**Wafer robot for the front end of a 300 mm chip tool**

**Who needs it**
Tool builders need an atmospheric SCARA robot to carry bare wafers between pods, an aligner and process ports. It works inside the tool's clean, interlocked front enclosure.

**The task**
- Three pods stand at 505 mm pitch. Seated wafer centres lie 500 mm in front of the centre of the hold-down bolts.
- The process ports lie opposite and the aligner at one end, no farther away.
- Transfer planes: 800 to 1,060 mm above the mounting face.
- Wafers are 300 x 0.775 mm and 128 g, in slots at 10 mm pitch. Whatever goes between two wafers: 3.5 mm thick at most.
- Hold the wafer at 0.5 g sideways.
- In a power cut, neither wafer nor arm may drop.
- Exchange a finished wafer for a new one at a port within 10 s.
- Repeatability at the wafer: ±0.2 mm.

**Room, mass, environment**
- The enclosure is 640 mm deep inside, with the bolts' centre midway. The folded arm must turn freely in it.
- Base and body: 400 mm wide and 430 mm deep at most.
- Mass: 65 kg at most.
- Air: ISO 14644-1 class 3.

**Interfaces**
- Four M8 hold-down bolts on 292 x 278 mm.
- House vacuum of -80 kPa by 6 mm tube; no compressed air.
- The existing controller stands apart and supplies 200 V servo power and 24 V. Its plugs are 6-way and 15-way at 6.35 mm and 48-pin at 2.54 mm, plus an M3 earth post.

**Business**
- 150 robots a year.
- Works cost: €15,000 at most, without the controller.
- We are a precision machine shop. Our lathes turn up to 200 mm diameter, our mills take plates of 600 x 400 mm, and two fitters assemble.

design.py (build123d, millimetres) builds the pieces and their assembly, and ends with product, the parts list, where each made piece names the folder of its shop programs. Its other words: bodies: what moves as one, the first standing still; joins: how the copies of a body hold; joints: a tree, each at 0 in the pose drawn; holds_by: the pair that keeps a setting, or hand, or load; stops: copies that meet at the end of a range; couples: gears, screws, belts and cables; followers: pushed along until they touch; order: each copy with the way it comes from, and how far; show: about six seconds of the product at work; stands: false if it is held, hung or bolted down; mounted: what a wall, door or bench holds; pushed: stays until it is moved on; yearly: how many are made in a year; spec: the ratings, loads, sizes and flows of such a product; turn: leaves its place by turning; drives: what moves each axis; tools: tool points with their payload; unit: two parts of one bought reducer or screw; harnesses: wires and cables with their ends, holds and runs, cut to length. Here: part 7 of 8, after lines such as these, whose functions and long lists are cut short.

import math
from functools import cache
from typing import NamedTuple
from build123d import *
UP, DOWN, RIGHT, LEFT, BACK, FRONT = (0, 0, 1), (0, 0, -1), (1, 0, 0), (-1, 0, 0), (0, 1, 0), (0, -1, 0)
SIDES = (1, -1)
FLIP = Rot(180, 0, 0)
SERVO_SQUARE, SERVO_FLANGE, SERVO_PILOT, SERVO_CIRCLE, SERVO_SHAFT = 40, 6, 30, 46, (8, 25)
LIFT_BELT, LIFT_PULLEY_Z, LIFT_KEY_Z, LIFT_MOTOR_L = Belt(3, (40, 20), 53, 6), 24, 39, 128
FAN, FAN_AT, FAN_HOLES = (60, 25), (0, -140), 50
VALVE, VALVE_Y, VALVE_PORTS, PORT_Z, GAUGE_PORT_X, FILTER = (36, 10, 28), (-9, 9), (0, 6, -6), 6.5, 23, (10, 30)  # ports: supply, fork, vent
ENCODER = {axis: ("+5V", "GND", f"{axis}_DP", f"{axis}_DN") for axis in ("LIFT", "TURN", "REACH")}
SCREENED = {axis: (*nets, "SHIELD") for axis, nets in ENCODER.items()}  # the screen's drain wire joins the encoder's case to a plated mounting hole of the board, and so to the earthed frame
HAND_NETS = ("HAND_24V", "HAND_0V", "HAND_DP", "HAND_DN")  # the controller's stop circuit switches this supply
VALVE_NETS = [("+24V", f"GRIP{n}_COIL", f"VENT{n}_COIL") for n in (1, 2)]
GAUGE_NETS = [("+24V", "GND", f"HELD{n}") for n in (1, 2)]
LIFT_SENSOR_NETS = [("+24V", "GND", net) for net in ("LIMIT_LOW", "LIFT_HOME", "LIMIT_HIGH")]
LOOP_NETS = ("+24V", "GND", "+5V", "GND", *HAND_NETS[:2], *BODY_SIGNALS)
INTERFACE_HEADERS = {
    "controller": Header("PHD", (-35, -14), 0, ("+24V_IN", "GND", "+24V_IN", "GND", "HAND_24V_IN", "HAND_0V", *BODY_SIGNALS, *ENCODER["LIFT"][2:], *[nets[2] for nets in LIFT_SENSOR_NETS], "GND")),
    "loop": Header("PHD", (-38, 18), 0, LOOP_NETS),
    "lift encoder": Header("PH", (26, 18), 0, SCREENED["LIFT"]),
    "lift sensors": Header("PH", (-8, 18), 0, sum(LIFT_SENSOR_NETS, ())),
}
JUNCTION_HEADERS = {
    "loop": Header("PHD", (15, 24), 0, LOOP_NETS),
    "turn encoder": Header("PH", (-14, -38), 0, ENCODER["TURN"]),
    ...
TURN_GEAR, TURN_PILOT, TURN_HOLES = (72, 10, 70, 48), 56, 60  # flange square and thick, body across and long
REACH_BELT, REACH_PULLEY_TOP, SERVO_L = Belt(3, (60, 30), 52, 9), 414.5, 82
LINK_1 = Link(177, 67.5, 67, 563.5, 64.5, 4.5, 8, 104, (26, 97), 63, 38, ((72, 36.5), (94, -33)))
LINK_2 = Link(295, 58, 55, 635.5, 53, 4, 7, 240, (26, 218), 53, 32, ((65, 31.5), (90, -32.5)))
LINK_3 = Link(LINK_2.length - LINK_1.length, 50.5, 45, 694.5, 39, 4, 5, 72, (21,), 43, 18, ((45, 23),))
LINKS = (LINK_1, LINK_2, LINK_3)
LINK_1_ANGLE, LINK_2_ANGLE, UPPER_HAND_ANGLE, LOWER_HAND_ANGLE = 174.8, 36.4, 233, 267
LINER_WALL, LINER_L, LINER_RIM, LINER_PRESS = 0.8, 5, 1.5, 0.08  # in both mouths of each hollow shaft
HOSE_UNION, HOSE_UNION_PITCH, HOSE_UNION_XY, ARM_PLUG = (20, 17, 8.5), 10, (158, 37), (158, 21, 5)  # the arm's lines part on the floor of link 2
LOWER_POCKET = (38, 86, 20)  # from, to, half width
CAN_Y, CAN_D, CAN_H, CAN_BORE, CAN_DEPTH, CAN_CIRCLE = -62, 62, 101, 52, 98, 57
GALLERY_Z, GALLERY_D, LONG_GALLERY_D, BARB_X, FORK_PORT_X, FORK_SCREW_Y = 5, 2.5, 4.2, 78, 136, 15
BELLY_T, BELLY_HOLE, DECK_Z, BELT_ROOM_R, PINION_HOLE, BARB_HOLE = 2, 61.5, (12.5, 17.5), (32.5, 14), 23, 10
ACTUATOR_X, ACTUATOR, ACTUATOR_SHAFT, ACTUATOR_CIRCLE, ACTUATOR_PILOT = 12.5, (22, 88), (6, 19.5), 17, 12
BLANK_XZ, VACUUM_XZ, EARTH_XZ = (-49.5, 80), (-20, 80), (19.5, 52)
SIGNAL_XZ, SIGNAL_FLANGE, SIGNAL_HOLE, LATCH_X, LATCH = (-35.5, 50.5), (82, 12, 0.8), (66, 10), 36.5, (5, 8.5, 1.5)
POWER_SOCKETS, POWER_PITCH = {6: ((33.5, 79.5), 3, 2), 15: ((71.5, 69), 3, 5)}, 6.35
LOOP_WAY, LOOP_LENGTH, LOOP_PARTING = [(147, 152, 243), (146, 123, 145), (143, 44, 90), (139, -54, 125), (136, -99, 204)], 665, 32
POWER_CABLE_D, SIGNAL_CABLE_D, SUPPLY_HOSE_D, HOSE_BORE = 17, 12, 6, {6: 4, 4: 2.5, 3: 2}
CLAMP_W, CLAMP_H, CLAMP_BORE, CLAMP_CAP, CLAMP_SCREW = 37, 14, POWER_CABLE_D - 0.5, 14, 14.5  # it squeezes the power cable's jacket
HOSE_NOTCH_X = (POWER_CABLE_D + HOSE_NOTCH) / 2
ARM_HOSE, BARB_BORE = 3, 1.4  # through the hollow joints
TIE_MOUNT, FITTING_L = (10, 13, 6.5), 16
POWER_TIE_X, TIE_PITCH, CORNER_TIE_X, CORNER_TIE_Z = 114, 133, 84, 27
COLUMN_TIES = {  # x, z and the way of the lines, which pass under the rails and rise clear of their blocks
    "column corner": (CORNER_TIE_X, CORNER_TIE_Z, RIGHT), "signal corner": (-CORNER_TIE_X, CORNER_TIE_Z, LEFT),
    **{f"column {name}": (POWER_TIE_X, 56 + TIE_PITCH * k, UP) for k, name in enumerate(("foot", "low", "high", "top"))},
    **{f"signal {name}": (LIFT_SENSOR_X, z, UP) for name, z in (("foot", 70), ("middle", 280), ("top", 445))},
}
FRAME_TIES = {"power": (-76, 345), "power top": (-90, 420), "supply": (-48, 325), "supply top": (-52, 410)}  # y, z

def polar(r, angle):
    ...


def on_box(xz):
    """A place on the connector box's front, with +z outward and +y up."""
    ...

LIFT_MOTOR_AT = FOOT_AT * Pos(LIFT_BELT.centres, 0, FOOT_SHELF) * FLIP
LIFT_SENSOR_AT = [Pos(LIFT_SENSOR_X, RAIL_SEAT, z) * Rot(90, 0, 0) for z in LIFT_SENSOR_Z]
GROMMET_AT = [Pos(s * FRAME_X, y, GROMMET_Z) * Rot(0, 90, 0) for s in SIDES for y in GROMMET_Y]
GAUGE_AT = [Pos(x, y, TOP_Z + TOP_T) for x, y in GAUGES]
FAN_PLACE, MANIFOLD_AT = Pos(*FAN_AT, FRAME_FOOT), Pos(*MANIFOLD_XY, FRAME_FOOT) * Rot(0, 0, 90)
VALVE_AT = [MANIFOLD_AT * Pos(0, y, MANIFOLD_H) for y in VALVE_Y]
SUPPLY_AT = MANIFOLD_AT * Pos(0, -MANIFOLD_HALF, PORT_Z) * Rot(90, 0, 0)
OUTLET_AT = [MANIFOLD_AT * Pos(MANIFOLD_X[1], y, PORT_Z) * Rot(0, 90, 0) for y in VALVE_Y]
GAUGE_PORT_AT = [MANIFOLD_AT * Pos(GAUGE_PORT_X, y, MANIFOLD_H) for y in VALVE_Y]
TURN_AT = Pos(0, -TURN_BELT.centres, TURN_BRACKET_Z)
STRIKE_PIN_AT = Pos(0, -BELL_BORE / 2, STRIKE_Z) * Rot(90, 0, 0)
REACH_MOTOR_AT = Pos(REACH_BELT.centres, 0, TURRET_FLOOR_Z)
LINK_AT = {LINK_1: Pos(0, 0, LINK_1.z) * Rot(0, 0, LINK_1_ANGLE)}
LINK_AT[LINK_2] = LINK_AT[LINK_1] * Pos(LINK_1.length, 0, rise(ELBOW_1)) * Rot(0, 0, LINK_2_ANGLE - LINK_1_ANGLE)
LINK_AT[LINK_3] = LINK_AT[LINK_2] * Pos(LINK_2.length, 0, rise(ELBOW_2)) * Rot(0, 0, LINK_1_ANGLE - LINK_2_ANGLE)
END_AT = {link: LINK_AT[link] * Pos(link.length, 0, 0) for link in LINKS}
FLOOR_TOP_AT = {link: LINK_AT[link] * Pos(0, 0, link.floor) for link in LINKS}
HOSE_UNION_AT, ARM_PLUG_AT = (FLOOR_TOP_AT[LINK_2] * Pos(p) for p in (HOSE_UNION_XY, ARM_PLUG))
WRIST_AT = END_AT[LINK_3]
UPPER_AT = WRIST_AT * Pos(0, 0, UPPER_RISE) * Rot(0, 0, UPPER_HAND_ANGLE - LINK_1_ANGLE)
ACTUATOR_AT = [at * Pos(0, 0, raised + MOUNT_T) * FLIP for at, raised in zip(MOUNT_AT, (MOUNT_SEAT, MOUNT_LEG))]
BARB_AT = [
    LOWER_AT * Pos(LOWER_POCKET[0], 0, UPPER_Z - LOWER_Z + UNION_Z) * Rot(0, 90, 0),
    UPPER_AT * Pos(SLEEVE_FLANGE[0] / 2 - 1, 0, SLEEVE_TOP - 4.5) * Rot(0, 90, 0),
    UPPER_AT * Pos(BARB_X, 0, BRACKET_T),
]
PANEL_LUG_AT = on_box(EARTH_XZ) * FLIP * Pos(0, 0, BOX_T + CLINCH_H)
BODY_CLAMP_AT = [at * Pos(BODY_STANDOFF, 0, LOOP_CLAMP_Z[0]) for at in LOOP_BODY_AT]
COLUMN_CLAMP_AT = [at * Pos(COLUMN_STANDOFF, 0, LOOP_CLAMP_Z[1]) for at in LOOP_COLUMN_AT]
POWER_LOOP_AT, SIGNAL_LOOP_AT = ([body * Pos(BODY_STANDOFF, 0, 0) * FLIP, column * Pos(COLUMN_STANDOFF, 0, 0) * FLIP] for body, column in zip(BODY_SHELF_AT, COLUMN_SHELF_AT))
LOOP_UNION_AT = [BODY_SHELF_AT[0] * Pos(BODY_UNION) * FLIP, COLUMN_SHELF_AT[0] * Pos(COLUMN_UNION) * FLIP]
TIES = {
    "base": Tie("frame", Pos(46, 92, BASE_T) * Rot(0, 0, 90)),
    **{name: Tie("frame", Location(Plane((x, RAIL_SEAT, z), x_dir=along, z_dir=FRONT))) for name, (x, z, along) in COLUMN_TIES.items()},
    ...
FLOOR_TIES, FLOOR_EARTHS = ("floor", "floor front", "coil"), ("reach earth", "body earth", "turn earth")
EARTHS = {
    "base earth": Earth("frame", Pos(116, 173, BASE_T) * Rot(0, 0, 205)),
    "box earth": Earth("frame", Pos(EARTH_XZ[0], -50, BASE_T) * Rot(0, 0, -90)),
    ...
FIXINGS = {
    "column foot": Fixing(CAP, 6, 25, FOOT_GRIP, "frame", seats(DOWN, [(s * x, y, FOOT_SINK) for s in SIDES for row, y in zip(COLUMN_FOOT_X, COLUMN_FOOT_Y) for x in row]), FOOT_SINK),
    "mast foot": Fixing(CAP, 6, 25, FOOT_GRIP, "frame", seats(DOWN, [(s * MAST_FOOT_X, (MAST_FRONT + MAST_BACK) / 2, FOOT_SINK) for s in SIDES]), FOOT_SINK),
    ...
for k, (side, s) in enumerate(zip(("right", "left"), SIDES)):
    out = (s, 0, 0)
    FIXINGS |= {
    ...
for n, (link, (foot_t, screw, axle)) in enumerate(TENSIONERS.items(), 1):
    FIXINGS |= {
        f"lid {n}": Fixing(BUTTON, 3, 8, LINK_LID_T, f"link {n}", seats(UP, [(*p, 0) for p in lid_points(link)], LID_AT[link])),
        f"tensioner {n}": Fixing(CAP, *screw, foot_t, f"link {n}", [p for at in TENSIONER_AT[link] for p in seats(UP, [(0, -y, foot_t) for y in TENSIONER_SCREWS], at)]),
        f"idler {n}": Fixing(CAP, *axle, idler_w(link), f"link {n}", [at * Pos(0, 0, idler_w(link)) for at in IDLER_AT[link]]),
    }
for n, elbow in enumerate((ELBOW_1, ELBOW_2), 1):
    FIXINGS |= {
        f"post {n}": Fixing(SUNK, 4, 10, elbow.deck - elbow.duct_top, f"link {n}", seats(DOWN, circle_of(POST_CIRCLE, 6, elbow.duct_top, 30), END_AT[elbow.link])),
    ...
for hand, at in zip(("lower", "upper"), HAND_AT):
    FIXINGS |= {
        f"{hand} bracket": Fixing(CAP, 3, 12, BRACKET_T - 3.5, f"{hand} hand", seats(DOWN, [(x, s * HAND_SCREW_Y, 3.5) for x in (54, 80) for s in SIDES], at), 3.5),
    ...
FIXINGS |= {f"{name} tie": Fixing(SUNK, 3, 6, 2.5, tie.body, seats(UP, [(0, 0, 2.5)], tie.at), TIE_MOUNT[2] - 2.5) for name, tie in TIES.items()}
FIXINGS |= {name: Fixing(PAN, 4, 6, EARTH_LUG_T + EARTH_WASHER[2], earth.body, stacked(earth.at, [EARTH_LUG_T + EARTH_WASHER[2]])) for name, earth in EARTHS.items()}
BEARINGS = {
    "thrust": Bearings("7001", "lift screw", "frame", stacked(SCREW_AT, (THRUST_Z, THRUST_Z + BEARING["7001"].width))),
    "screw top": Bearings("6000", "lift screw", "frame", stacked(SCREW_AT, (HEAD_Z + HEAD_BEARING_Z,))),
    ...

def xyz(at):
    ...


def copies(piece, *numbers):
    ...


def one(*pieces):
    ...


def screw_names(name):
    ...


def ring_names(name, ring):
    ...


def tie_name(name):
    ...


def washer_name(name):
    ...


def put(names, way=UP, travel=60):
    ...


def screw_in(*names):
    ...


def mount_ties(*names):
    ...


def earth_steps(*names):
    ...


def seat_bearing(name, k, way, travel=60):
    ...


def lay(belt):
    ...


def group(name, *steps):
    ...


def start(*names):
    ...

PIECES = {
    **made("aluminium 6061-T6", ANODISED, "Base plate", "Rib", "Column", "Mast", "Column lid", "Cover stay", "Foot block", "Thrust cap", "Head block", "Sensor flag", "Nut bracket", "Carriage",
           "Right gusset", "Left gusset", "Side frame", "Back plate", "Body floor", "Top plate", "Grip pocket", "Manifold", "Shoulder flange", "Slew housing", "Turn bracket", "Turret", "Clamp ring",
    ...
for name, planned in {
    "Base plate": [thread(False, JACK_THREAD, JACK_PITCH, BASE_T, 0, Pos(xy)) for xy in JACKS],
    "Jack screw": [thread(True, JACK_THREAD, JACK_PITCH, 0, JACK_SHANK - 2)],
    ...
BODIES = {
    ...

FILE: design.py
    "upper hand": one("Wrist housing", "Wrist sleeve", "Sleeve nut", "Wrist belly", "Wrist lid", "Motor can", "Swap mount", "Yaw mount") + copies("Hand actuator", 1, 2)
    + copies("Hand belt", 1, 2) + copies("Barb", 2, 3) + one("Dog pivot", "Wave washer", "Belly cap", "Seal track") + copies("Track seal", 1, 2)
    + [f"{piece}-2" for piece in ("Hand bracket", "Fork seal", "Fork", "Channel strip", "Fork clamp", "Fork guide")],
    "yaw dog": one("Yaw dog", "Yaw buffer pin", "Yaw buffer"),
    "lower hand": one("Lower hand", "Lower hand lid", "Barb", "Elbow barb", "Hand bracket", "Fork seal", "Fork", "Channel strip", "Fork clamp", "Fork guide")
    + copies("Rotary seal", 1, 2) + copies("Gland ring", 1, 2),
    "swap rotor": one("Hand actuator shaft", "Hand pinion", "Key 2x12"),
    "yaw rotor": ["Hand actuator shaft-2", "Hand pinion-2", "Key 2x12-2"],
}
for n, link in enumerate(LINKS, 1):
    BODIES[f"link {n}"] += [f"{piece}-{k + 1}" for piece in (f"Tensioner {n}", f"Idler {n} core") for k in range(len(link.idlers))]
LINERS = {f"{joint} post": copies(f"{joint} liner", 1, 2) for joint in ("Sun", "Elbow 1", "Elbow 2")} | {"Wrist shaft": one("Wrist foot liner", "Wrist top liner")}
for body, liners in zip(("turret", "link 1", "link 2", "wrist shaft"), LINERS.values()):
    BODIES[body] += liners
for name, fixing in FIXINGS.items():
    BODIES[fixing.body] += screw_names(name)
for name, tie in TIES.items():
    BODIES[tie.body].append(tie_name(name))
for name, earth in EARTHS.items():
    BODIES[earth.body].append(washer_name(name))
for name, pair in BEARINGS.items():
    BODIES[pair.inner] += ring_names(name, "inner")
    BODIES[pair.outer] += ring_names(name, "outer")


def shelf_steps(name, socket, nut, union=0):
    steps = [start(name), put(socket, DOWN), put(f"Socket nut-{nut}")]
    return group(name, *steps, *([put(f"Vacuum union-{union}", DOWN), put(f"Union nut-{union}")] if union else []))


def tensioner_steps(n):
    count = range(1, len(LINKS[n - 1].idlers) + 1)
    return [put(copies(f"Tensioner {n}", *count)), *[put([f"Idler {n} core-{k}", f"Idler {n} roller-{k}"]) for k in count], *screw_in(f"idler {n}", f"tensioner {n}")]


def liner_steps(shaft):
    return [put(name, side, LINER_L + 2) for name, side in zip(LINERS[shaft], (DOWN, UP))]


def elbow_steps(n):
    return [
        put(f"Elbow {n} post-1"), *screw_in(f"post {n}"), seat_bearing(f"elbow {n}", 0, UP, 90), put(f"Elbow {n} spacer-1", UP, 90),
        put(f"Elbow {n} hub-1", UP, 90), seat_bearing(f"elbow {n}", 1, UP), *liner_steps(f"Elbow {n} post"),
    ]


def actuator_steps(name, n):
    return group(name, start(f"Hand actuator-{n}", f"Hand actuator shaft-{n}"), put(f"{name.capitalize()} mount-1", DOWN), *screw_in(f"{name} actuator"),
                 put(f"Key 2x12-{n}", UPPER_AT.x_axis.direction, 5), put(f"Hand pinion-{n}", DOWN), *screw_in(f"{name} pinion"))


def fork_steps(hand, n):
    return [
        group(f"{hand} fork", start(f"Fork-{n}"), put(f"Channel strip-{n}", DOWN)),
        put(f"Fork guide-{n}", UP, 10), *screw_in(f"{hand} guide"), put(f"Fork seal-{n}", UP, 12), put(f"@{hand} fork", UP, 10), put(f"Fork clamp-{n}", UP, 8), *screw_in(f"{hand} fork"),
    ]


ORDER = [
    start("Base plate-1"),
    group("column", start("Column-1"),
          put(copies("Rail", 1, 2), FRONT), *screw_in("rail"), put(copies("Rail block", 1, 3), UP, 520), put(copies("Rail block", 2, 4), UP, 520),
          put(copies("Grease nipple", 1, 2), LEFT, 10), put(copies("Grease nipple", 3, 4), RIGHT, 10), put(copies("Lift sensor", 1, 2, 3), FRONT), *screw_in("lift sensor"), *mount_ties(*COLUMN_TIES),
          group("lift drive", start("Ball screw-1", "Ball nut-1"),
                put("Nut bracket-1", UP, 420), *screw_in("ball nut"), put("Thrust cap-1", DOWN, 70), seat_bearing("thrust", 1, DOWN), seat_bearing("thrust", 0, DOWN),
                put("Locknut KM1-1", DOWN), put("Foot block-1", DOWN), *screw_in("thrust cap"), put("Key 3x12-2", RIGHT, 5), put("Screw pulley-1", DOWN), *screw_in("screw pulley"),
                put(one("Lift motor", "Lift motor shaft")), put("Motor nut plate-1", DOWN), *screw_in("lift motor"), put("Key 3x12-3", RIGHT, 5), put("Lift pinion-1", DOWN), *screw_in("lift pinion"),
                lay("Lift belt-1"), lay("Lift belt-2"), put("Lift belt flange-1", DOWN), *screw_in("lift belt flange"), seat_bearing("screw top", 0, UP), put("Circlip-1", UP, 10)),
          put("@lift drive", FRONT), *screw_in("foot block"),
          group("head", start("Head block-1"), put(copies("Upper bumper", 1, 2), DOWN)),
          put("@head"), *screw_in("head back"), put("Carriage-1", FRONT), *screw_in("block", "nut bracket"),
          put(copies("Cover stay", 1, 2), FRONT), *screw_in("stay"),
          shelf_steps("Column shelf-1", "Power loop socket-2", 2, 3), shelf_steps("Column shelf-2", "Loop socket-2", 4),
          put("@Column shelf-1", FRONT), put("@Column shelf-2", FRONT), *screw_in("column shelf")),
    put(copies("Dowel", 1, 2)), put(copies("Lower bumper", 1, 2)), put("@column"), *screw_in("column foot"), put("Belt guard-1", FRONT), *screw_in("belt guard"),
    group("mast", start("Mast-1"), put(copies("Rib", 1, 2), FRONT), *screw_in("rib end")),
    put("@mast", FRONT), *screw_in("mast foot", "rib foot", "head front"),
    *[step for n in (1, 2, 3, 4) for step in (group(f"jack {n}", start(f"Jack screw-{n}"), put(f"Jack nut-{n}", DOWN)), put(f"@jack {n}"))],
    put(copies("Board spacer", 5, 6, 7, 8)), put("Interface board-1"), *screw_in("interface board"), *mount_ties("base", "signal base"),
    group("panel", start("Box front-1"), put("Earth nut-1", BACK), put(one("Blanking plug", "Vacuum union", "Lift power socket", "Arm power socket", "Signal socket"), FRONT),
          put(copies("Latch block", 1, 2), FRONT), put(["Union nut-1", *copies("Latch nut", 1, 2)], BACK), put("Earth post-1", FRONT, 10), *screw_in("panel earth")),
    put("@panel"), *screw_in("box foot"), put("Lug nut-1", BACK, 10), *earth_steps("base earth", "box earth"), put("Box lid-1"), *screw_in("box lid"),
    group("left gusset", start("Left gusset-1"), put("Sensor flag-1", BACK), *screw_in("flag")),
    put("Right gusset-1", RIGHT), put("@left gusset", FRONT), *screw_in("right gusset arm", "left gusset arm"),
    group("turret", start("Turret-1"), put("Strike pin-1", STRIKE_PIN_AT.z_axis.direction),
          seat_bearing("reach", 1, UP), put("Slew housing-1"), seat_bearing("slew", 0, UP), put("Clamp ring-1"), *screw_in("clamp ring"), put("Reach shaft-1", UP, 100),
          put("Reach spacer-1", DOWN, 100), seat_bearing("reach", 0, DOWN, 80), put("Locknut KM8-1", DOWN), put("Key 4x14-1", RIGHT, 5),
          group("reducer", start(*one("Reducer case", "Reducer output", "Reducer input")), put("Reach coupling-1"), *screw_in("coupling"),
                group("input pulley", start("Input pulley-1"), put("Reach belt flange-1"), *screw_in("reach belt flange")), put("@input pulley", DOWN), *screw_in("input pulley")),
          put("@reducer", DOWN),
          group("reach motor", start("Turret floor-1"), put(one("Reach motor", "Reach motor shaft"), DOWN), put("Motor nut plate-2"), *screw_in("reach motor"),
                put("Key 3x12-4", RIGHT, 5), put("Reach pinion-1"), *screw_in("reach pinion"), *mount_ties("turret")),
          lay("Reach belt-1"), put("@reach motor", DOWN), *screw_in("turret floor"), put(screw_names("coupling hub"), BACK, 70), put("Sun post-1", DOWN, 300), *screw_in("sun post"),
          *liner_steps("Sun post")),
    group("body", start("Top plate-1"),
          put(copies("Side frame", 1, 2), DOWN), *screw_in("top plate"), put(copies("Dowel", 3, 4), RIGHT), put(copies("Dowel", 5, 6), LEFT),
          put("Grip pocket-1", RIGHT), put("Grip pocket-2", LEFT), *screw_in("right grip", "left grip"),
          put(copies("Board spacer", 1, 2, 3, 4), RIGHT), put("Junction board-1", RIGHT), *screw_in("junction board"), *mount_ties(*FRAME_TIES, "hands", "encoder"),
          put(copies("Grommet", 1, 2), RIGHT, 20), put(copies("Grommet", 3, 4), LEFT, 20),
          shelf_steps("Body shelf-1", "Power loop socket-1", 1, 2), shelf_steps("Body shelf-2", "Loop socket-1", 3),
          put("@Body shelf-1", RIGHT), put("@Body shelf-2", LEFT), *screw_in("right body shelf", "left body shelf"),
          put("@turret", DOWN, 330), *screw_in("slew housing"), put("Shoulder flange-1"), *screw_in("flange"),
          group("turn drive", start(*one("Turn actuator", "Turn actuator shaft")), put("Key 5x20-1", RIGHT, 5), put("Turn pinion-1"), *screw_in("turn pinion"), put("Turn bracket-1"), *screw_in("turn actuator"),
                put("Turn belt flange-1"), *screw_in("turn belt flange"), *mount_ties("left gauge", "right gauge")),
          put("@turn drive", FRONT, 110), lay("Turn belt-1"), *screw_in("right turn bracket", "left turn bracket"),
          group("turn stop", start("Dog bracket-1"), put(["Turn dog-1", *copies("Turn buffer", 1, 2)]), put("Dog rod-1", LEFT, 200)),
          put("@turn stop", BACK), *screw_in("right dog bracket", "left dog bracket"), put("Back plate-1", BACK), *screw_in("back plate", "top plate rear"),
          put(copies("Vacuum sensor", 1, 2)), put(copies("Sensor cover", 1, 2)),
          group("manifold", start("Manifold-1"), put("Supply fitting-1", RIGHT), put(copies("Vacuum filter", 1, 2), BACK), put(copies("Outlet fitting", 1, 2)),
                put(copies("Vent breather", 1, 2), FRONT), put(copies("Vacuum valve", 1, 2)), *screw_in("valve")),
          group("floor", start("Body floor-1"), put("Fan-1"), put("@manifold"), *screw_in("fan", "manifold"), *mount_ties(*FLOOR_TIES)),
          put("@floor", DOWN), *screw_in("floor"), *earth_steps(*FLOOR_EARTHS)),
    put("@body"), *screw_in("right gusset top", "left gusset top"),
    put("Cable guard-1", RIGHT), put("Cable guard-2", LEFT), *screw_in("right guard", "left guard"),
    put("Body saddle-1", RIGHT), put("Body saddle-2", LEFT), put(copies("Column saddle", 1, 2), FRONT), {"put": copies("Cable bush", 1, 2), "in_place": "opened"},
    put("Cable clamp-1", RIGHT), put("Cable clamp-2", LEFT), *screw_in("right body clamp", "left body clamp"),
    *[{"put": names, "path": [[0, -out, 0], [80 * s, 0, 0]]} for n, side, s in ((3, "right", 1), (4, "left", -1))
      for names, out in (([f"Cable clamp-{n}"], 36), (screw_names(f"{side} column clamp"), 47))],
    group("link 1", start("Link 1-1"), put("Buffer pin-1", DOWN), put("Buffer sleeve-1", DOWN), *elbow_steps(1)),
    put("@link 1"), *screw_in("link 1"), seat_bearing("sun", 0, UP), put("Sun washer-1"), put("Sun pulley-1"), put("Locking bush-1"),
    lay("Link 1 belt-1"), *tensioner_steps(1), *[{"put": names, "path": [[0, 0, 80], [-90, 0, 0]]} for names in ([washer_name("arm earth")], screw_names("arm earth"))],
    put("Elbow 1 lid-1"), *screw_in("end lid 1"), put("Duct cap-1", DOWN, 8), *screw_in("duct cap 1"), put("Link 1 lid-1"), *screw_in("lid 1"),
    group("link 2", start("Link 2-1"), *elbow_steps(2), put("Locknut KM5-1"), put("Key 2x6-3", LINK_AT[LINK_2].x_axis.direction, 5), put("Elbow 2 pulley-1"), put("Pulley nut-1"),
          *mount_ties("link 2", "forearm"), put("Hose union-1"), *screw_in("hose union")),
    put("@link 2"), *screw_in("link 2"), put("Elbow washer-1"), put("Key 3x12-1", LINK_AT[LINK_1].x_axis.direction, 5), put("Elbow 1 pulley-1"), put("Locknut KM6-1"),
    lay("Link 2 belt-1"), *tensioner_steps(2), put("Elbow 2 lid-1"), *screw_in("end lid 2"), put("Duct cap-2", DOWN, 8), *screw_in("duct cap 2"), put("Link 2 lid-1"), *screw_in("lid 2"),
    group("wrist shaft", start("Wrist bearing lid-1"), seat_bearing("wrist", 1, UP), put("Wrist shaft-1"), put("Wrist spacer-1", DOWN), seat_bearing("wrist", 0, DOWN),
          put("Key 2x6-1", WRIST_AT.x_axis.direction, 5), put("Wrist pulley-1", DOWN), put("Wrist nut-1", DOWN), *liner_steps("Wrist shaft")),
    group("link 3", start("Link 3-1"), put("Wire guide-1"), *screw_in("wire guide"), lay("Link 3 belt-1"), put("@wrist shaft"), *screw_in("wrist bearing lid")),
    put("@link 3"), *screw_in("link 3"), *tensioner_steps(3), put("Link 3 lid-1"), *screw_in("lid 3"),
    group("lower hand", start("Lower hand-1"),  # built and leak-tested as a cartridge: each seal goes heel first over its own end of the track
          group("track", start("Seal track-1"), {"put": copies("Track seal", 1, 2), "in_place": "opened"}), put("@track"),
          *[step for k, side in enumerate((DOWN, UP)) for step in (put(f"Rotary seal-{k + 1}", side), put(f"Gland ring-{k + 1}", side), seat_bearing("swap", k, side))],
          put("Barb-1", (*polar(1, LOWER_HAND_ANGLE), 0), 10), *screw_in("port plug"),
          group("lower bracket", start("Hand bracket-1"), put("Elbow barb-1"), *screw_in("lower plug")),
          {"put": ["@lower bracket"], "path": [[*polar(3, LOWER_HAND_ANGLE), 0], [0, 0, -30]]}, *screw_in("lower bracket"), put("Lower hand lid-1"), *screw_in("lower lid"),
          put("Hand belt-1", UP, 12)),  # meshed with the neck in plain view; the pinion enters its slack loop later, with the belly still off
    group("wrist", start("Wrist housing-1"), *mount_ties("wrist"),
          group("sleeve", start("Wrist sleeve-1"), *screw_in("sleeve plug"), put("Barb-2", (*polar(1, UPPER_HAND_ANGLE), 0), 10)), put("@sleeve", UP, 90), *screw_in("sleeve"),
          group("upper bracket", start("Hand bracket-2"), put("Barb-3"), *screw_in("upper plug")), put("@upper bracket", DOWN), *screw_in("upper bracket"),
          put("Belly cap-1", DOWN), *screw_in("belly cap"), put("@lower hand", DOWN), put("Sleeve nut-1", DOWN),
          actuator_steps("swap", 1), put("@swap"), *screw_in("swap mount"),
          {"put": one("Wrist belly"), "path": [[0, 0, -BELLY_T - 0.5], [*polar(60, UPPER_HAND_ANGLE - 90), 0]]}, *screw_in("belly"),
          seat_bearing("yaw", 0, DOWN), put("Yaw spacer-1", UP, 80), seat_bearing("yaw", 1, UP)),
    put("@wrist", UP, 80), put("Key 2x6-2", WRIST_AT.x_axis.direction, 5), put("Yaw pulley-1"), put("Yaw nut-1"),
    actuator_steps("yaw", 2), put("@yaw"), lay("Hand belt-2"), *screw_in("yaw mount"),  # the belt is hooked under the pinion while the mount can still be lifted
    group("yaw dog", start("Yaw dog-1"), put("Yaw buffer pin-1", DOWN), put("Yaw buffer-1", DOWN)), put("@yaw dog"), put("Wave washer-1"), put("Dog pivot-1"), *earth_steps("wrist earth"),
    group("wrist lid", start("Wrist lid-1"), put("Motor can-1"), *screw_in("can")), put("@wrist lid", UP, 110), *screw_in("upper lid"),
    *fork_steps("lower", 1), *fork_steps("upper", 2),
    put("Window cover-1", RIGHT), put("Window cover-2", LEFT), *screw_in("right window", "left window"),
    put("Right cover-1", RIGHT, 90), put("Left cover-1", LEFT, 90), *screw_in("side cover"), put("Front cover-1", FRONT), *screw_in("front cover"),
    put("Right cable cover-1", RIGHT), put("Left cable cover-1", LEFT), *screw_in("right cable cover", "left cable cover"), put("Column lid-1"), *screw_in("column lid"),
    put("Service cover-1", BACK), *screw_in("service cover"),
]


def loop_harness(name, k, socket, by, cable, vacuum=False):
    """The loop that hangs between column and body, outside the cable guard; the vacuum hose is tied to its cable between the clamps."""
    points = [[SIDES[k] * x, y, z] for x, y, z in LOOP_WAY]
    clamps = list(zip(("moving", "fixed"), copies("Cable clamp", k + 1, k + 3), (BODY_CLAMP_AT[k], COLUMN_CLAMP_AT[k])))
    harness = {
        "name": name, "after": "Body saddle-2",
        "ends": {side: end(on, by, at, 16) for side, on, at in zip(("body", "column"), copies(socket, 1, 2), (POWER_LOOP_AT, SIGNAL_LOOP_AT)[k])},
        "holds": {hold: {"by": clamp if vacuum else f"Cable bush-{n}", "after": clamp, "at": xyz(at), "along": list(UP)} for n, (hold, clamp, at) in enumerate(clamps, 1)},
        "runs": [["column", 21, "fixed"], ["fixed", LOOP_LENGTH, *points, "moving"], ["moving", 42, "body"]],
        "cables": [{**cable, "from": "column", "to": "body"}],
    }
    if vacuum:
        harness["ends"] |= {side: end(f"Vacuum union-{n}", "fitting", at, 13) for side, n, at in zip(("body union", "column union"), (2, 3), LOOP_UNION_AT)}
        for hold, _, at in clamps:
            harness["holds"] |= breakout(f"{hold} parting", xyz(at * Pos(0, 0, -LOOP_PARTING)), UP)
        moving_notch, fixed_notch = (xyz(at * Pos(HOSE_NOTCH_X, 0, CLAMP_H)) for *_, at in clamps)
        harness["runs"][1:2] = [
            ["fixed", LOOP_PARTING, "fixed parting"], ["column union", 130, fixed_notch, "fixed parting"],
            {"via": ["fixed parting", LOOP_LENGTH - 2 * LOOP_PARTING, *points, "moving parting"], "cover": "white ties"},
            ["moving parting", LOOP_PARTING, "moving"], ["moving parting", 155, moving_notch, "body union"],
        ]
        harness["cables"].append(hose(SUPPLY_HOSE_D, "column union", "body union"))
    return harness


IN_TURN = range(1, 49)
POWER_LOOP_PINS = (1, 4, 3, 5, 6, 7, 2)  # M23 power: the turn motor on U, V and W, the reach motor on A, B and C, and earth on the leading contact
SIGNAL_LOOP_PINS = (1, 2, 3, 4, 19, 6, *range(13, 19), 5, *range(7, 12))  # M23 signal: the hands' supply takes the heavy contacts, and 12, the earth contact, stays free


def cores(*nets, pins=IN_TURN):
    return [[net, str(pin), str(pin), colour, amps] for pin, (net, colour, amps) in zip(pins, nets)]


PHASES = (("U", "red"), ("V", "white"), ("W", "black"))
LIFT_CORES = cores(*[(f"LIFT_{phase}", colour, 1.6) for phase, colour in PHASES], ("PE", "green-yellow", 0), ("BRAKE_P", "yellow", 0.3), ("BRAKE_N", "blue", 0.3))
POWER_CORES = cores(*[(f"{axis}_{phase}", colour, 1.1) for axis in ("TURN", "REACH") for phase, colour in PHASES], ("PE", "green-yellow", 0), pins=POWER_LOOP_PINS)
WIRE_COLOURS = {"+24V": "orange", "+5V": "red", "GND": "black", "_24V": "pink", "_0V": "black", "_DP": "blue", "_DN": "white", "GRIP": "yellow", "VENT": "brown", "HELD": "violet", "LI": "grey", "SHIELD": "grey"}
HAND_AMPS = 0.7
RAIL_AMPS = {"+24V_IN": 0.3, "+24V": 0.3, "+5V": 0.2, "GND": 0.3} | dict.fromkeys(("HAND_24V_IN", *HAND_NETS[:2]), 2 * HAND_AMPS)


def colour_of(net):
    return next(colour for word, colour in WIRE_COLOURS.items() if word in net)


SIGNAL_CORES = cores(*[(net, colour_of(net), RAIL_AMPS.get(net, 0.02)) for net in LOOP_NETS], pins=SIGNAL_LOOP_PINS)


def signal_wires(nets, start, finish, gauge, amps=None, pins=(IN_TURN, IN_TURN), kind="PTFE"):
    """A wire for each net; amps is what the supply wires carry. The two wires of each RS-485 line are a twisted pair."""
    wires = []
    for net, first, second in zip(nets, *pins):
        load = (amps or RAIL_AMPS[net]) if net in RAIL_AMPS else 0.02
        build = f"{kind} twisted pair" if net.endswith(("_DP", "_DN")) else kind
        wires.append([net, f"{start}.{first}", f"{finish}.{second}", f"AWG{24 if load >= HAND_AMPS else gauge} {build} {colour_of(net)}", load])
    return wires


def encoder_cable(axis, finish):
    return {"kind": "4x0.08 screened robot cable grey, twisted pairs, with drain wire", "d": 3, "from": "board", "to": finish, "cores": cores(*[(net, colour_of(net), 0.1) for net in SCREENED[axis]])}


def way(frame, *points):
    return [xyz(frame * Pos(p)) for p in points]


def end(on, by, at, z=0, **more):
    """An end that leaves along the +z of its place."""
    return {"on": on, "by": by, "at": xyz(at * Pos(0, 0, z)), "out": list(at.z_axis.direction), "row": list(at.x_axis.direction), **more}


def socket_end(on, by, back, pitch, columns, rows):
    return end(on, by, back, pins={str(pin): xyz(back * at) for pin, at in enumerate(GridLocations(pitch, pitch, columns, rows), 1)})


def power_socket_end(on, ways):
    xz, columns, rows = POWER_SOCKETS[ways]
    return socket_end(on, "lead", on_box(xz) * FLIP * Pos(0, 0, 17), POWER_PITCH, columns, rows)


def power_loop_end(n):
    """The wires end in crimped contacts that are pushed deep into the mounted socket's insert."""
    return socket_end(f"Power loop socket-{n}", "ferrule", POWER_LOOP_AT[n - 1] * FLIP * Pos(0, 0, 9), 4.5, 3, 3)


def signal_loop_end(n):
    return socket_end(f"Loop socket-{n}", "solder", SIGNAL_LOOP_AT[n - 1] * FLIP * Pos(0, 0, 9), 3, 5, 4)


def plug(board, name):
    headers = INTERFACE_HEADERS if board == "Interface" else JUNCTION_HEADERS
    return {"board": f"{board} board-1", "ref": f"J{list(headers).index(name) + 1}"}


def earth_lug(name):
    at, screw = EARTHS[name].at, screw_names(name)[0]
    return {name: {"on": screw, "by": "ring M4", "at": xyz(at), "out": list(at.x_axis.direction), "row": list(UP), "after": screw}}


def tied(name, bundle, **more):
    at = TIES[name].at
    return {name: {"tie": tie_name(name), "at": xyz(at * Pos(0, 0, TIE_MOUNT[2] + bundle / 2)), "along": list(at.x_axis.direction), **more}}


def strapped(name, motor, at, **more):
    """A tie round a motor's case and its own leads."""
    return {name: {"tie": motor, "at": xyz(at), "along": list(UP), **more}}


def breakout(name, at, along):
    return {name: {"at": list(at), "along": list(along)}}


def hose(d, start, finish, colour="green"):
    return {"kind": f"{colour} PU hose {d}x{HOSE_BORE[d]}", "d": d, "from": start, "to": finish}


LIFT_MOTOR_BACK = LIFT_MOTOR_AT * FLIP * Pos(0, 0, LIFT_MOTOR_L)
COLUMN_HARNESS = {
    "name": "Column", "after": "@panel",
    "ends": {
        "lift motor": end("Lift motor-1", "Micro-Fit 2x3", LIFT_MOTOR_BACK * Pos(4, 9, 0), fitted_in_place=True),
        "lift encoder": end("Lift motor-1", "JST GH 5", LIFT_MOTOR_BACK * Pos(-12, 0, 0), fitted_in_place=True), "board": plug("Interface", "lift encoder"),
        "lift socket": power_socket_end("Lift power socket-1", 6), "arm socket": power_socket_end("Arm power socket-1", 15),
        "inlet": end("Vacuum union-1", "fitting", on_box(VACUUM_XZ) * FLIP, 17), **earth_lug("base earth"),
        "loop": power_loop_end(2), "union": end("Vacuum union-3", "fitting", LOOP_UNION_AT[1] * FLIP, 17),
    },
    "holds": tied("base", 10) | tied("column corner", 9) | tied("column foot", 9) | tied("column low", 9) | tied("column high", 9) | tied("column top", 9)
    | breakout("sockets", (42, 15, 62), (0, 0.9, -0.4)) | breakout("fork", (52, 128, 25.5), BACK) | strapped("motor", "Lift motor-1", LIFT_MOTOR_BACK * Pos(12, SERVO_SQUARE / 2 + 3, -59)),
    "runs": [
        ["lift socket", 95, "sockets"], ["arm socket", 98, "sockets"], ["inlet", 120, "sockets"], ["sockets", 88, "base"],
        ["board", 95, [34, 50, 58], "base"], ["base", 37, "fork"], ["fork", 70, [57, 148, 25], [76, 156, 23], "base earth"],
        {"via": ["fork", 149, [51, 170, 27], [48, 190, 50], "motor"], "cover": "sleeve"},
        ["motor", 114, [44, 188, 200], "lift motor"], ["motor", 148, [45, 189, 198], [31, 175, 212], "lift encoder"],
        {"via": ["fork", 66, [59, 165, 27], "column corner", 49, [106, 173.5, 34], "column foot", TIE_PITCH, "column low", TIE_PITCH, "column high", TIE_PITCH, "column top"], "cover": "braid"},
        ["column top", 120, [116, 172, 505], [132, 165, 520], "loop"], ["column top", 139, [114, 172, 505], [132, 152, 529], "union"],
    ],
    "wires": [[net, f"lift socket.{pin}", f"lift motor.{pin}", f"AWG22 PTFE {colour}", amps] for net, pin, _, colour, amps in LIFT_CORES]
    + [[net, f"arm socket.{inlet}", f"loop.{pin}", f"AWG22 PTFE {colour}", amps] for inlet, (net, pin, _, colour, amps) in zip(IN_TURN, POWER_CORES)]
    + [["PE", pin, "base earth.1", "AWG22 PTFE green-yellow"] for pin in (f"lift socket.{len(PHASES) + 1}", f"arm socket.{len(POWER_CORES)}")],
    "cables": [hose(SUPPLY_HOSE_D, "inlet", "union", "black"), encoder_cable("LIFT", "lift encoder")],
}

PANEL_EARTH_LEAD = {
    "name": "Panel earth", "after": "@panel",
    "ends": {"post": {"on": "Earth post-1", "by": "ring M3", "at": xyz(PANEL_LUG_AT), "out": list(DOWN), "row": list(BACK), "after": "Lug nut-1"}, **earth_lug("box earth")},
    "runs": [["post", 35, "box earth"]],
    "wires": [["PE", "post.1", "box earth.1", "AWG18 PTFE green-yellow"]],
}

INLET_HARNESS = {
    "name": "Signal inlet", "after": "@panel",
    "ends": {"socket": socket_end("Signal socket-1", "solder", on_box(SIGNAL_XZ) * FLIP * Pos(0, 0, 9), 2.54, 12, 2), "board": plug("Interface", "controller")},
    "runs": [["socket", 100, [-35, -18, 62], "board"]],
    "wires": signal_wires(INTERFACE_HEADERS["controller"].nets, "socket", "board", 26),
}

COLUMN_SIGNAL_HARNESS = {
    "name": "Column signals", "after": "@panel",
    "ends": {
        "board": plug("Interface", "loop"), "sensor plug": plug("Interface", "lift sensors"), "loop": signal_loop_end(2),
        **{f"sensor {n}": end(f"Lift sensor-{n}", "lead", at * Pos(0, 0, 9) * Rot(90 * s, 0, 0), 3.5) for n, (at, s) in enumerate(zip(LIFT_SENSOR_AT, (1, -1, 1)), 1)},
    },
    "holds": tied("signal base", 6) | tied("signal corner", 6) | tied("signal foot", 6) | tied("signal middle", 5.5) | tied("signal top", 5.5)
    | breakout("fork", (-46, 78, 29.5), BACK) | breakout("home", (-102.5, 189.5, 205), UP),
    "runs": [
        ["board", 66, [-42, 48, 52], "fork"], ["sensor plug", 78, [-22, 46, 52], "fork"], ["fork", 14, "signal base"],
        {"via": ["signal base", 106, [-51, 132, 25], [-59, 164, 25], "signal corner", 62, [-106, 175.5, 34], "signal foot"], "cover": "grey braid"},
        {"via": ["signal foot", 137, [-104, 181, 105], [-102.5, 189.5, 130], "home", 78, [-103, 189, 220], [-105, 180, 242], "signal middle", 165, "signal top"],
         "cover": "grey braid", "dressed": True},
        *[{"via": run, "dressed": True} for run in (
            ["signal foot", 69, [-112, 182, 108], "sensor 1"], ["home", 58, [-104, 185, 218], [-111, 179, 215], "sensor 2"], ["signal top", 63, [-110, 182, 480], "sensor 3"])],
        {"via": ["signal top", 100, [-117, 174, 465], [-126, 166, 482], [-128, 162, 505], [-138, 159, 516], "loop"], "dressed": True},
    ],
    "wires": signal_wires(LOOP_NETS, "board", "loop", 26, pins=(IN_TURN, SIGNAL_LOOP_PINS))
    + [wire for k, nets in enumerate(LIFT_SENSOR_NETS) for wire in signal_wires(nets, "sensor plug", f"sensor {k + 1}", 28, 0.015, (IN_TURN[3 * k:], IN_TURN))],
}

SUPPLY_HOSE = {
    "name": "Vacuum supply", "after": "@floor",
    "ends": {"union": end("Vacuum union-2", "fitting", LOOP_UNION_AT[0] * FLIP, 17), "manifold": end("Supply fitting-1", "fitting", SUPPLY_AT, FITTING_L)},
    "holds": tied("supply top", 6) | tied("supply", 6),
    "runs": [["union", 148, [128, -79, 468], xyz(GROMMET_AT[1]), [78, -73, 460], "supply top", 85.5, "supply", 145, [78, -62, 298], [40, -92, 292], "manifold"]],
    "cables": [hose(SUPPLY_HOSE_D, "union", "manifold")],
}

BODY_SIGNAL_HARNESS = {
    "name": "Body signals", "after": "@floor",
    "ends": {"loop": signal_loop_end(1), "board": plug("Junction", "loop")},
    "runs": [{"via": ["loop", 150, [-128, -111, 469], xyz(GROMMET_AT[2]), [-72, -104, 473], [-57, -103, 455], "board"], "cover": "grey braid"}],
    "wires": signal_wires(LOOP_NETS, "loop", "board", 26, pins=(SIGNAL_LOOP_PINS, IN_TURN)),
}

TURN_ENCODER_LEAD = {
    "name": "Turn encoder", "after": "@floor",
    "ends": {"board": plug("Junction", "turn encoder"), "encoder": end("Turn actuator-1", "lead", TURN_AT * Pos(1 - SERVO_SQUARE / 2, 0, 11 - TURN_GEAR[3] - SERVO_L) * Rot(0, -90, 0))},
    "runs": [{"via": ["board", 65, "encoder"], "cover": "twisted"}],
    "wires": signal_wires(ENCODER["TURN"], "board", "encoder", 28, 0.1),
}

VALVE_LEADS = {
    "name": "Valves", "after": "@floor",
    "ends": {"board": plug("Junction", "valves"), **{f"valve {n}": end(f"Vacuum valve-{n}", "lead", at, VALVE[2]) for n, at in enumerate(VALVE_AT, 1)}},
    "runs": [["board", 65, "valve 1"], ["board", 60, "valve 2"]],
    "wires": [wire for k, nets in enumerate(VALVE_NETS) for wire in signal_wires(nets, "board", f"valve {k + 1}", 26, 0.04, (IN_TURN[3 * k:], IN_TURN))],
}

FAN_LEAD = {
    "name": "Fan", "after": "@floor",
    "ends": {"board": plug("Junction", "fan"), "fan": end("Fan-1", "lead", FAN_PLACE * Pos(-FAN[0] / 2, -15, FAN[1] - 5) * Rot(0, -90, 0))},
    "runs": [{"via": ["board", 100, "fan"], "cover": "twisted"}],
    "wires": signal_wires(JUNCTION_HEADERS["fan"].nets, "board", "fan", 26, 0.08),
}


def gauge_hose_ends(n):
    return {f"gauge port {n}": end(f"Vacuum sensor-{n}", "fitting", GAUGE_AT[n - 1] * FLIP, 33), f"outlet {n}": end(f"Outlet fitting-{n}", "fitting", GAUGE_PORT_AT[n - 1], FITTING_L)}


GAUGE_HARNESS = {
    "name": "Vacuum sensors", "after": "@floor",
    "ends": {"board": plug("Junction", "gauges"), **{f"gauge {n}": end(f"Vacuum sensor-{n}", "JST PH 3", at * Pos(0, -10.5, 0) * FLIP, 25) for n, at in enumerate(GAUGE_AT, 1)}, **gauge_hose_ends(1)},
    "holds": tied("left gauge", 5) | tied("right gauge", 5) | breakout("fork", (-58, -159, 475), RIGHT),
    "runs": [
        ["board", 110, [-66, -140, 445], [-73, -128, 480], "gauge 2"], ["board", 75, [-66, -155, 440], [-70, -157, 468], "fork"],
        ["outlet 1", 220, [-48, -95, 385], [-52, -138, 410], [-74, -163, 454], "fork"], ["fork", 10, "left gauge", 102, [0, -166, 474], "right gauge"],
        ["right gauge", 92, [68, -150, 472], [73, -130, 478], "gauge 1"], ["right gauge", 110, [70, -154, 468], [76, -132, 463], [73.5, -118, 485], "gauge port 1"],
    ],
    "wires": [wire for k, nets in enumerate(GAUGE_NETS) for wire in signal_wires(nets, "board", f"gauge {k + 1}", 26, 0.04, (IN_TURN[3 * k:], IN_TURN))],
    "cables": [hose(4, "outlet 1", "gauge port 1")],
}

LEFT_GAUGE_HOSE = {
    "name": "Left sensor hose", "after": "@floor", "ends": gauge_hose_ends(2),
    "runs": [["outlet 2", 215, [-62, -92, 385], [-68, -120, 430], [-72, -120, 470], "gauge port 2"]],
    "cables": [hose(4, "outlet 2", "gauge port 2")],
}

ARM_WIRE = "PTFE flex"  # fine strands, for the twist in the joints
REACH_MOTOR_SIDE = REACH_MOTOR_AT * Rot(90, 0, 0)

BODY_POWER_HARNESS = {
    "name": "Body power", "after": "@floor",
    "ends": {
        "loop": power_loop_end(1), "board": plug("Junction", "reach encoder"), **earth_lug("body earth"), **earth_lug("turn earth"), **earth_lug("reach earth"),
        "TURN": end("Turn actuator-1", "Micro-Fit 2x2", TURN_AT * Pos(SERVO_SQUARE / 2, 0, -100) * Rot(0, 90, 0)),
        "REACH": end("Reach motor-1", "Micro-Fit 2x2", REACH_MOTOR_SIDE * Pos(0, -24, SERVO_SQUARE / 2)),
        "reach encoder": end("Reach motor-1", "JST GH 5", REACH_MOTOR_SIDE * Pos(0, 15 - SERVO_L, SERVO_SQUARE / 2 - 1)),
    },
    "holds": tied("power top", 4.5) | tied("power", 4.5) | tied("floor front", 3) | tied("encoder", 3) | tied("coil", 4.5) | tied("turret", 4.5),
    "runs": [
        {"via": ["loop", 138, [128, -106, 469], xyz(GROMMET_AT[0]), [80, -102, 462], "power top", 77, "power"], "cover": "braid"},
        ["power", 130, [70, -92, 325], [52, -118, 368], "TURN"], ["power", 95, [70, -105, 300], "body earth"], ["power", 95, [82, -105, 300], "turn earth"],
        ["power", 112, [66, -68, 300], "floor front"], ["reach earth", 100, [44, -80, 288], "floor front"],
        {"via": ["floor front", 67, [-10, -55, 291], [-22, -40, 291], "coil"], "dressed": True},
        ["board", 105, [-58, -79, 402], [-76, -77, 376], "encoder", 135, [-78, -62, 315], [-58, -42, 305], [-30, -26, 297], "coil"],
        ["coil", 330, *[[*polar(24, 45 * k), 300 + 5 * k] for k in range(13)], "turret"],  # loose turns round the axis take up the turret's swing
        ["turret", 75, [36, -48, 372], "REACH"], ["turret", 110, [34, -46, 362], [50, -44, 332], "reach encoder"],
    ],
    "wires": [[net, f"loop.{pin}", f"{net[:-2]}.{'UVW'.index(net[-1]) + 1}", f"AWG22 {ARM_WIRE} {colour}", amps] for net, pin, _, colour, amps in POWER_CORES[:-1]]
    + [["PE", pin, f"{stud} earth.1", f"AWG22 {ARM_WIRE} green-yellow"] for pin, stud in ((f"loop.{POWER_LOOP_PINS[-1]}", "body"), ("TURN.4", "turn"), ("REACH.4", "reach"))],
    "cables": [encoder_cable("REACH", "reach encoder")],
}

IN_LINK_2, IN_WRIST = {"after": "Link 2 belt-1"}, {"after": "Hand belt-2"}  # the plugs pass every hollow shaft with their wires on
ACTUATOR_STRAP, ACTUATOR_IN, ACTUATOR_OUT = (FLIP * Pos(0, y, z) for y, z in ((ACTUATOR[0] / 2 + 1.5, 42), (4, ACTUATOR[1]), (-4, ACTUATOR[1])))
ARM_EARTH, ARM_EARTH_PIN = f"AWG24 {ARM_WIRE} green-yellow", f"parting.{len(HAND_NETS) + 1}"


def parting_ends(side, mate):
    """One half of the plug pair in link 2, and the two hoses' ends beside it."""
    out = Rot(0, 90 * side, 0) * Rot(0, 0, 90)
    mouths_at = [HOSE_UNION_AT * Pos(0, s * HOSE_UNION_PITCH / 2, HOSE_UNION[2] / 2) * out for s in SIDES]
    return {"parting": end("Link 2-1", "Micro-Fit 2x3", ARM_PLUG_AT * out, mates=f"{mate}.parting", **IN_LINK_2),
            **{f"union {n}": end("Hose union-1", "fitting", at, HOSE_UNION[0] / 2, **IN_LINK_2) for n, at in enumerate(mouths_at, 1)}}


# The arm's lines lie loose, with no braid, so that each twists about its own axis: 283 degrees each way in the first long run, 273 in the second
ARM_HARNESS = {
    "name": "Arm", "after": "Link 1 belt-1",
    "ends": {
        "board": plug("Junction", "hands"), **earth_lug("arm earth"), **parting_ends(1, "Forearm"),
        **{f"filter {n}": end(f"Vacuum filter-{n}", "fitting", OUTLET_AT[n - 1], FILTER[1]) for n in (1, 2)},
    },
    "holds": tied("hands", 2.5) | tied("floor", 6) | breakout("fork", (-42, 0, 294.5), RIGHT) | tied("link 2", 6, **IN_LINK_2),
    "runs": [
        ["board", 105, [-64, -66, 388], [-82, -50, 358], "hands"], {"via": ["hands", 100, [-84, -36, 294], [-68, 0, 290], "fork"], "dressed": True},
        ["filter 1", 47, [-57, -12, 293], "fork"], ["filter 2", 53, "fork"], ["arm earth", 55, "fork"], ["fork", 12, "floor"],
        ["floor", 800, [-6, 0, 308], [0, 0, 380], [-2, 0, 580], *way(LINK_AT[LINK_1], (12, 0, 50), (45, 0, 56.5), (78, 0, 47)),
         *way(END_AT[LINK_1], (-66, 0, 23), (-30, 0, 7), (-2, 0, 23), (5, 0, 60), (0, 0, 98)), *way(LINK_AT[LINK_2], (20, 0, 44), (50, 0, 45), (125, 4, 28)), "link 2"],
        ["link 2", 45, *way(FLOOR_TOP_AT[LINK_2], (193, 14, 8)), "parting"],
        ["link 2", 85, *way(FLOOR_TOP_AT[LINK_2], (204, 24, 7)), "union 1"], ["link 2", 66, *way(FLOOR_TOP_AT[LINK_2], (198, 20, 12)), "union 2"],
    ],
    "wires": signal_wires(HAND_NETS, "board", "parting", 26, kind=ARM_WIRE) + [["PE", "arm earth.1", ARM_EARTH_PIN, ARM_EARTH]],
    "cables": [hose(ARM_HOSE, f"filter {n}", f"union {n}") for n in (1, 2)],
}

FOREARM_HARNESS = {
    "name": "Forearm", **IN_LINK_2,
    "ends": {
        **parting_ends(-1, "Arm"), **earth_lug("wrist earth"), "swap": end("Hand actuator-1", "JST PH 4", ACTUATOR_AT[0] * ACTUATOR_IN, **IN_WRIST),
        **{f"hand {n}": end(f"Barb-{n + 1}", "fitting", BARB_AT[n], 8, **IN_WRIST) for n in (1, 2)},
    },
    "holds": tied("forearm", 6) | tied("wrist", 6, **IN_WRIST) | strapped("swap case", "Hand actuator-1", ACTUATOR_AT[0] * ACTUATOR_STRAP, **IN_WRIST),
    "runs": [
        ["parting", 70, *way(FLOOR_TOP_AT[LINK_2], (113, 1, 6)), "forearm"],
        ["union 1", 103, *way(FLOOR_TOP_AT[LINK_2], (109, 11, 6)), "forearm"], ["union 2", 91, *way(FLOOR_TOP_AT[LINK_2], (111, 6, 6)), "forearm"],
        ["forearm", 520, *way(FLOOR_TOP_AT[LINK_2], (165, -31, 4), (190, -22, 3.5), (208, -4, 3.5)),  # a bow of slack on the floor
         *way(END_AT[LINK_2], (-69, 0, 11.5), (-24, 0, 6), (-1, 0, 23)), *way(LINK_AT[LINK_3], (-4, 0, 6), (15, 0, 31.5), (44, 0, 29), (76, 0, 9.5), (103, 0, 7)),
         *way(WRIST_AT, (4, 0, 34)), *way(UPPER_AT, (-4, 1, 20), (1, -1, 34.5), (13, -5, 42), (27, -12, 40)), "wrist"],
        ["wrist", 87, *way(UPPER_AT, (74, -14, 33), (68, -4, 22)), "hand 1"], ["wrist", 51, *way(UPPER_AT, (72, -8, 35)), "hand 2"],
        ["wrist", 54, *way(UPPER_AT, (70, -19, 35), (80, -20, 26)), "wrist earth"],
        {"via": ["wrist", 98, *way(UPPER_AT, (58, -24, 41), (32, -26, 41), (18, -42, 40)), "swap case", 76, *way(UPPER_AT, (12, -45, 114)), "swap"], "cover": "twisted"},
    ],
    "wires": signal_wires(HAND_NETS, "parting", "swap", 26, kind=ARM_WIRE) + [["PE", ARM_EARTH_PIN, "wrist earth.1", ARM_EARTH]],
    "cables": [hose(ARM_HOSE, f"union {n}", f"hand {n}") for n in (1, 2)],
}

YAW_LEAD = {
    "name": "Yaw actuator", "after": "@yaw",
    "ends": {"swap": end("Hand actuator-1", "JST PH 4", ACTUATOR_AT[0] * ACTUATOR_OUT), "yaw": end("Hand actuator-2", "JST PH 4", ACTUATOR_AT[1] * ACTUATOR_IN)},
    "runs": [{"via": ["swap", 55, *way(UPPER_AT, (2, CAN_Y, 140)), "yaw"], "cover": "twisted"}],
    "wires": signal_wires(HAND_NETS, "swap", "yaw", 26, HAND_AMPS),
}

LOWER_HAND_HOSE = {
    "name": "Lower hand", "after": "@lower bracket",
    "ends": {"union": end("Barb-1", "fitting", BARB_AT[0], 8), "bracket": end("Elbow barb-1", "fitting", BARB_AT[0] * Pos(0, 0, BARB_X - LOWER_POCKET[0]) * FLIP, 8)},
    "runs": [["union", 24, "bracket"]],
    "cables": [hose(ARM_HOSE, "union", "bracket")],
}

# Thread locker keeps the bearings' preload and the set screws tight; thread sealant shuts the plugs of the drilled vacuum ways
LOCKED_NUTS = {
    "Locknut KM1-1": "Ball screw", "Locknut KM8-1": "Reach shaft", "Locknut KM6-1": "Elbow 1 post", "Locknut KM5-1": "Elbow 2 post", "Pulley nut-1": "Elbow 2 post",
    "Wrist nut-1": "Wrist shaft", "Yaw nut-1": "Wrist shaft", "Sleeve nut-1": "Wrist sleeve",
}
LOCKED_SET_SCREWS = {
    **{name: f"{name.capitalize()}-1" for name in ("screw pulley", "lift pinion", "turn pinion", "input pulley", "reach pinion")},
    "swap pinion": "Hand pinion-1", "yaw pinion": "Hand pinion-2",
}
SEALED_PLUGS = {"sleeve plug": "Wrist sleeve-1", "port plug": "Lower hand-1", "lower plug": "Hand bracket-1", "upper plug": "Hand bracket-2"}
HAND_SPREAD = LOWER_HAND_ANGLE - UPPER_HAND_ANGLE
FAR_JOINTS = {1: ("elbow 1", "Elbow 1 hub-1"), 2: ("elbow 2", "Elbow 2 hub-1"), 3: ("heading", "Wrist pulley-1")}

product = {
    "name": "Atmospheric SCARA wafer handling robot",
    "yearly": 150,
    "pieces": PIECES,
    "bodies": BODIES,
    "joins": [
        *[[f"Dowel-{n}", seat, "press"] for n, seat in enumerate([*copies("Base plate", 1, 1), *copies("Side frame", 1, 1, 2, 2)], 1)],
        ["Strike pin-1", "Turret-1", "press"],
        *[[ring, seat, "press"] for name, seat in (("reach", "Turret-1"), ("sun", "Link 1-1"), ("elbow 1", "Elbow 1 hub-1"), ("elbow 2", "Elbow 2 hub-1"),
                                                   ("wrist", "Wrist bearing lid-1"), ("yaw", "Wrist sleeve-1"), ("swap", "Lower hand-1")) for ring in ring_names(name, "outer")],
        *[[f"Turn buffer-{n}", "Dog rod-1", "press"] for n in (1, 2)], ["Yaw buffer pin-1", "Yaw dog-1", "press"], ["Yaw buffer-1", "Yaw buffer pin-1", "press"],
        ["Bearing 6000 inner-1", "Ball screw-1", "press"], ["Circlip-1", "Ball screw-1", "snap"],
        *[[liner, f"{shaft}-1", "press"] for shaft, liners in LINERS.items() for liner in liners],
        ["Buffer pin-1", "Link 1-1", "press"], ["Buffer sleeve-1", "Buffer pin-1", "press"],
        ["Reach coupling-1", "Reach shaft-1", "clamp"], ["Locking bush-1", "Sun post-1", "clamp"], ["Locking bush-1", "Sun pulley-1", "clamp"],
        ["Earth nut-1", "Box front-1", "press"],
        *[[name, "Box front-1", "snap"] for name in one("Blanking plug", "Lift power socket", "Arm power socket")],
        *[[f"Vacuum sensor-{n}", "Top plate-1", "snap"] for n in (1, 2)],
        *[[f"Grommet-{n}", f"Side frame-{(n + 1) // 2}", "snap"] for n in (1, 2, 3, 4)],
        *[[f"Sensor cover-{n}", f"Vacuum sensor-{n}", "press"] for n in (1, 2)],  # as sold, a cover is hinged to its bezel and clicks shut
        *[[f"Channel strip-{n}", f"Fork-{n}", "glue"] for n in (1, 2)],
        *[[nut, f"{shaft}-1", "glue"] for nut, shaft in LOCKED_NUTS.items()],
        *[[*screw_names(name), seat, "glue"] for name, seat in (LOCKED_SET_SCREWS | SEALED_PLUGS).items()],
    ],
